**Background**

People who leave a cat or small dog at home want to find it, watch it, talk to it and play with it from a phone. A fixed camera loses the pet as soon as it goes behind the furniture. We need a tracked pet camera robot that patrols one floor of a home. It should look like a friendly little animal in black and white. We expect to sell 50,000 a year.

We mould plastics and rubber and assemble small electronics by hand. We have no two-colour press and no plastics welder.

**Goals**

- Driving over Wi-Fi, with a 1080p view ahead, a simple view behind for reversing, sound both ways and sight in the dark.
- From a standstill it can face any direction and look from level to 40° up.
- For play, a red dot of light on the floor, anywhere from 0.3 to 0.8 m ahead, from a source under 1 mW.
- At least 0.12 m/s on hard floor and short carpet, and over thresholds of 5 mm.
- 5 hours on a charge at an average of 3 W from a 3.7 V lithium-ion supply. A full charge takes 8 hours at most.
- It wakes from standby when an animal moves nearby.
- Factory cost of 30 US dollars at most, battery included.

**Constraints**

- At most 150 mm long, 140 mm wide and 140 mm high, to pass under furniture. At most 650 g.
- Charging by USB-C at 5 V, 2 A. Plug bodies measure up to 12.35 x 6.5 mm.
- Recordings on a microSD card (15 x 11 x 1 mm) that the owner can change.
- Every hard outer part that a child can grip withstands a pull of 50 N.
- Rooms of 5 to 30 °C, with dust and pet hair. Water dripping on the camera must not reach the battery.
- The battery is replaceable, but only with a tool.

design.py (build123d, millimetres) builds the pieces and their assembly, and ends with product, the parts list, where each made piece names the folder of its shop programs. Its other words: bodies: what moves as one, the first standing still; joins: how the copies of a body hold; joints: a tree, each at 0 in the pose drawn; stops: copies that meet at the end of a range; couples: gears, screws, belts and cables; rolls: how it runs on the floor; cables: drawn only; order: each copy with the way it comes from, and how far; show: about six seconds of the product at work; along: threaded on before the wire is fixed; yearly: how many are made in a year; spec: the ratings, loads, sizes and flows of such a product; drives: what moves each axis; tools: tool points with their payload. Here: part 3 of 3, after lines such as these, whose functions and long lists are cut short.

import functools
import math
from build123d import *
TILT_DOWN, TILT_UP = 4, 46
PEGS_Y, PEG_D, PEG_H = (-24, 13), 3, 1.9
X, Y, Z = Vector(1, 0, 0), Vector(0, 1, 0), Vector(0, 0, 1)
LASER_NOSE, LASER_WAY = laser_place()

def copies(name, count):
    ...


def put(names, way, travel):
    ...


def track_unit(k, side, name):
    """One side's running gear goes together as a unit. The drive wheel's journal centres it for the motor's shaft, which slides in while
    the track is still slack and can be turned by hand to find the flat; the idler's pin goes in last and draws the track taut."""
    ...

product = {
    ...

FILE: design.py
    # The harness is laid into the pivot's slot before the drum is closed, and each lead is plugged in at its piece's step
    # The three in-line plugs hang down to the mouth of the empty bay, where fingers join and part them
    # With the battery out, each track unit comes off by its plug and two screws. Under them lie the screws that free the cap and the ears
    "order": [
        *track_unit(1, 1, "left"), *track_unit(2, -1, "right"),
        {"group": "lights", "steps": [{"put": ["LED board-1"]}, put(["Flood LED-1", "Flood LED-2", "Motion sensor-1"], -Y, 8)]},
        {"group": "camera", "steps": [
            {"put": ["Camera board-1"]}, put(["Card socket-1", "Wi-Fi module-1"], Y, 8), put("Video processor-1", -Y, 8), put("Heat sink-1", -Y, 8), put("Heat sink-2", Y, 8), put("Lens holder-1", -Y, 12),
            put(copies("Holder screw", 2), Y, 10), put(["Lens barrel-1", "Lens glass-1"], -Y, 15)]},
        {"group": "drum", "steps": [
            {"put": ["Camera face-1"]}, put("Sensor dome-1", Y, 36), put(["Reflector-1", "Reflector-2", "Laser window-1", "Light guide-1"], Y, 36),
            put("@lights", Y, 32), put(copies("LED board screw", 2), Y, 32), put("Laser module-1", -LASER_WAY, 32), put("@camera", Y, 35), put(copies("Camera board screw", 4), Y, 18),
            {"put": ["Antenna-1"], "path": [[2, 0, 0], [0, 12, 0]]}, put("Drum back-1", Y, 15), put(copies("Drum screw", 4), Y, 25), put("Memory card-1", Z, 22), put("Port flap-1", Z, 18)]},
        {"group": "tilt", "steps": [{"put": ["Tilt bracket-1"]}, put(["Tilt motor-1", "Tilt shaft-1"], -X, 15), put(copies("Stepper screw", 2), -X, 25), put("@drum", X, 15)]},
        {"group": "base board", "steps": [{"put": ["Base board-1"]}, put("USB socket-1", Z, 8), put(["Power switch-1", "Switch lever-1"], Z, 8)]},
        {"group": "left ear", "steps": [{"put": ["Ear-1"]}, put("Speaker-1", -X, 20)]},
        {"group": "microphone", "steps": [{"put": ["Microphone boot-1"]}, put("Microphone-1", X, 6)]},
        {"group": "right ear", "steps": [{"put": ["Ear-2"]}, put("@microphone", X, 22)]},
        {"group": "head", "steps": [
            {"put": ["Head shell-1"]}, {"put": ["@base board"], "path": [[0, 0, 0.1], [0, -3.6, 0], [0, 0, 60]]}, put(copies("Base board screw", 4), Z, 60), {"put": ["Rear camera-1"], "path": [[0, -6, 0], [0, 0, 35]]},
            put("@tilt", Z, 80), put(copies("Bracket screw", 2), Z, 60), put("Pivot cap-1", Z, 50), put(copies("Pivot screw", 2), Z, 50),
            put("@left ear", X, 16), put("@right ear", -X, 16), put(copies("Ear screw", 2), -Z, 20), put("Head cap-1", Z, 60), put(copies("Cap screw", 4), -Z, 70)]},
        {"put": ["Chassis-1"]}, put("@head", Z, 25), put(copies("Head screw", 4), -Z, 40),
        *[{"put": [f"@{name} unit"], "path": [[0, 0, -PEG_H - 0.3], [side * 60, 0, 0]]} for name, side in (("left", 1), ("right", -1))], put(copies("Fender screw", 4), -Z, 40),
        {"group": "battery", "steps": [{"put": ["Battery pack-1"]}, put("Battery pad-1", Z, 8), put(["Battery plug-1", "Motor plug-1", "Motor plug-2"], Z, 8)]},
        put("@battery", -Z, 35), put("Battery cover-1", -Z, 12), put(copies("Cover screw", 2), -Z, 12),
    ],
    "show": [
        {"move": {"roll": 120}, "seconds": 1.5},
        {"move": {"tilt": TILT_UP}, "seconds": 1.5},
        {"light": True, "seconds": 0.5},
        {"move": {"tilt": 0}, "seconds": 1.5},
        {"move": {"roll": 0}, "seconds": 1.5},
    ],
    "spec": {"grams": 570, "volts": 3.7, "watts": 3, "run_hours": 5},
}
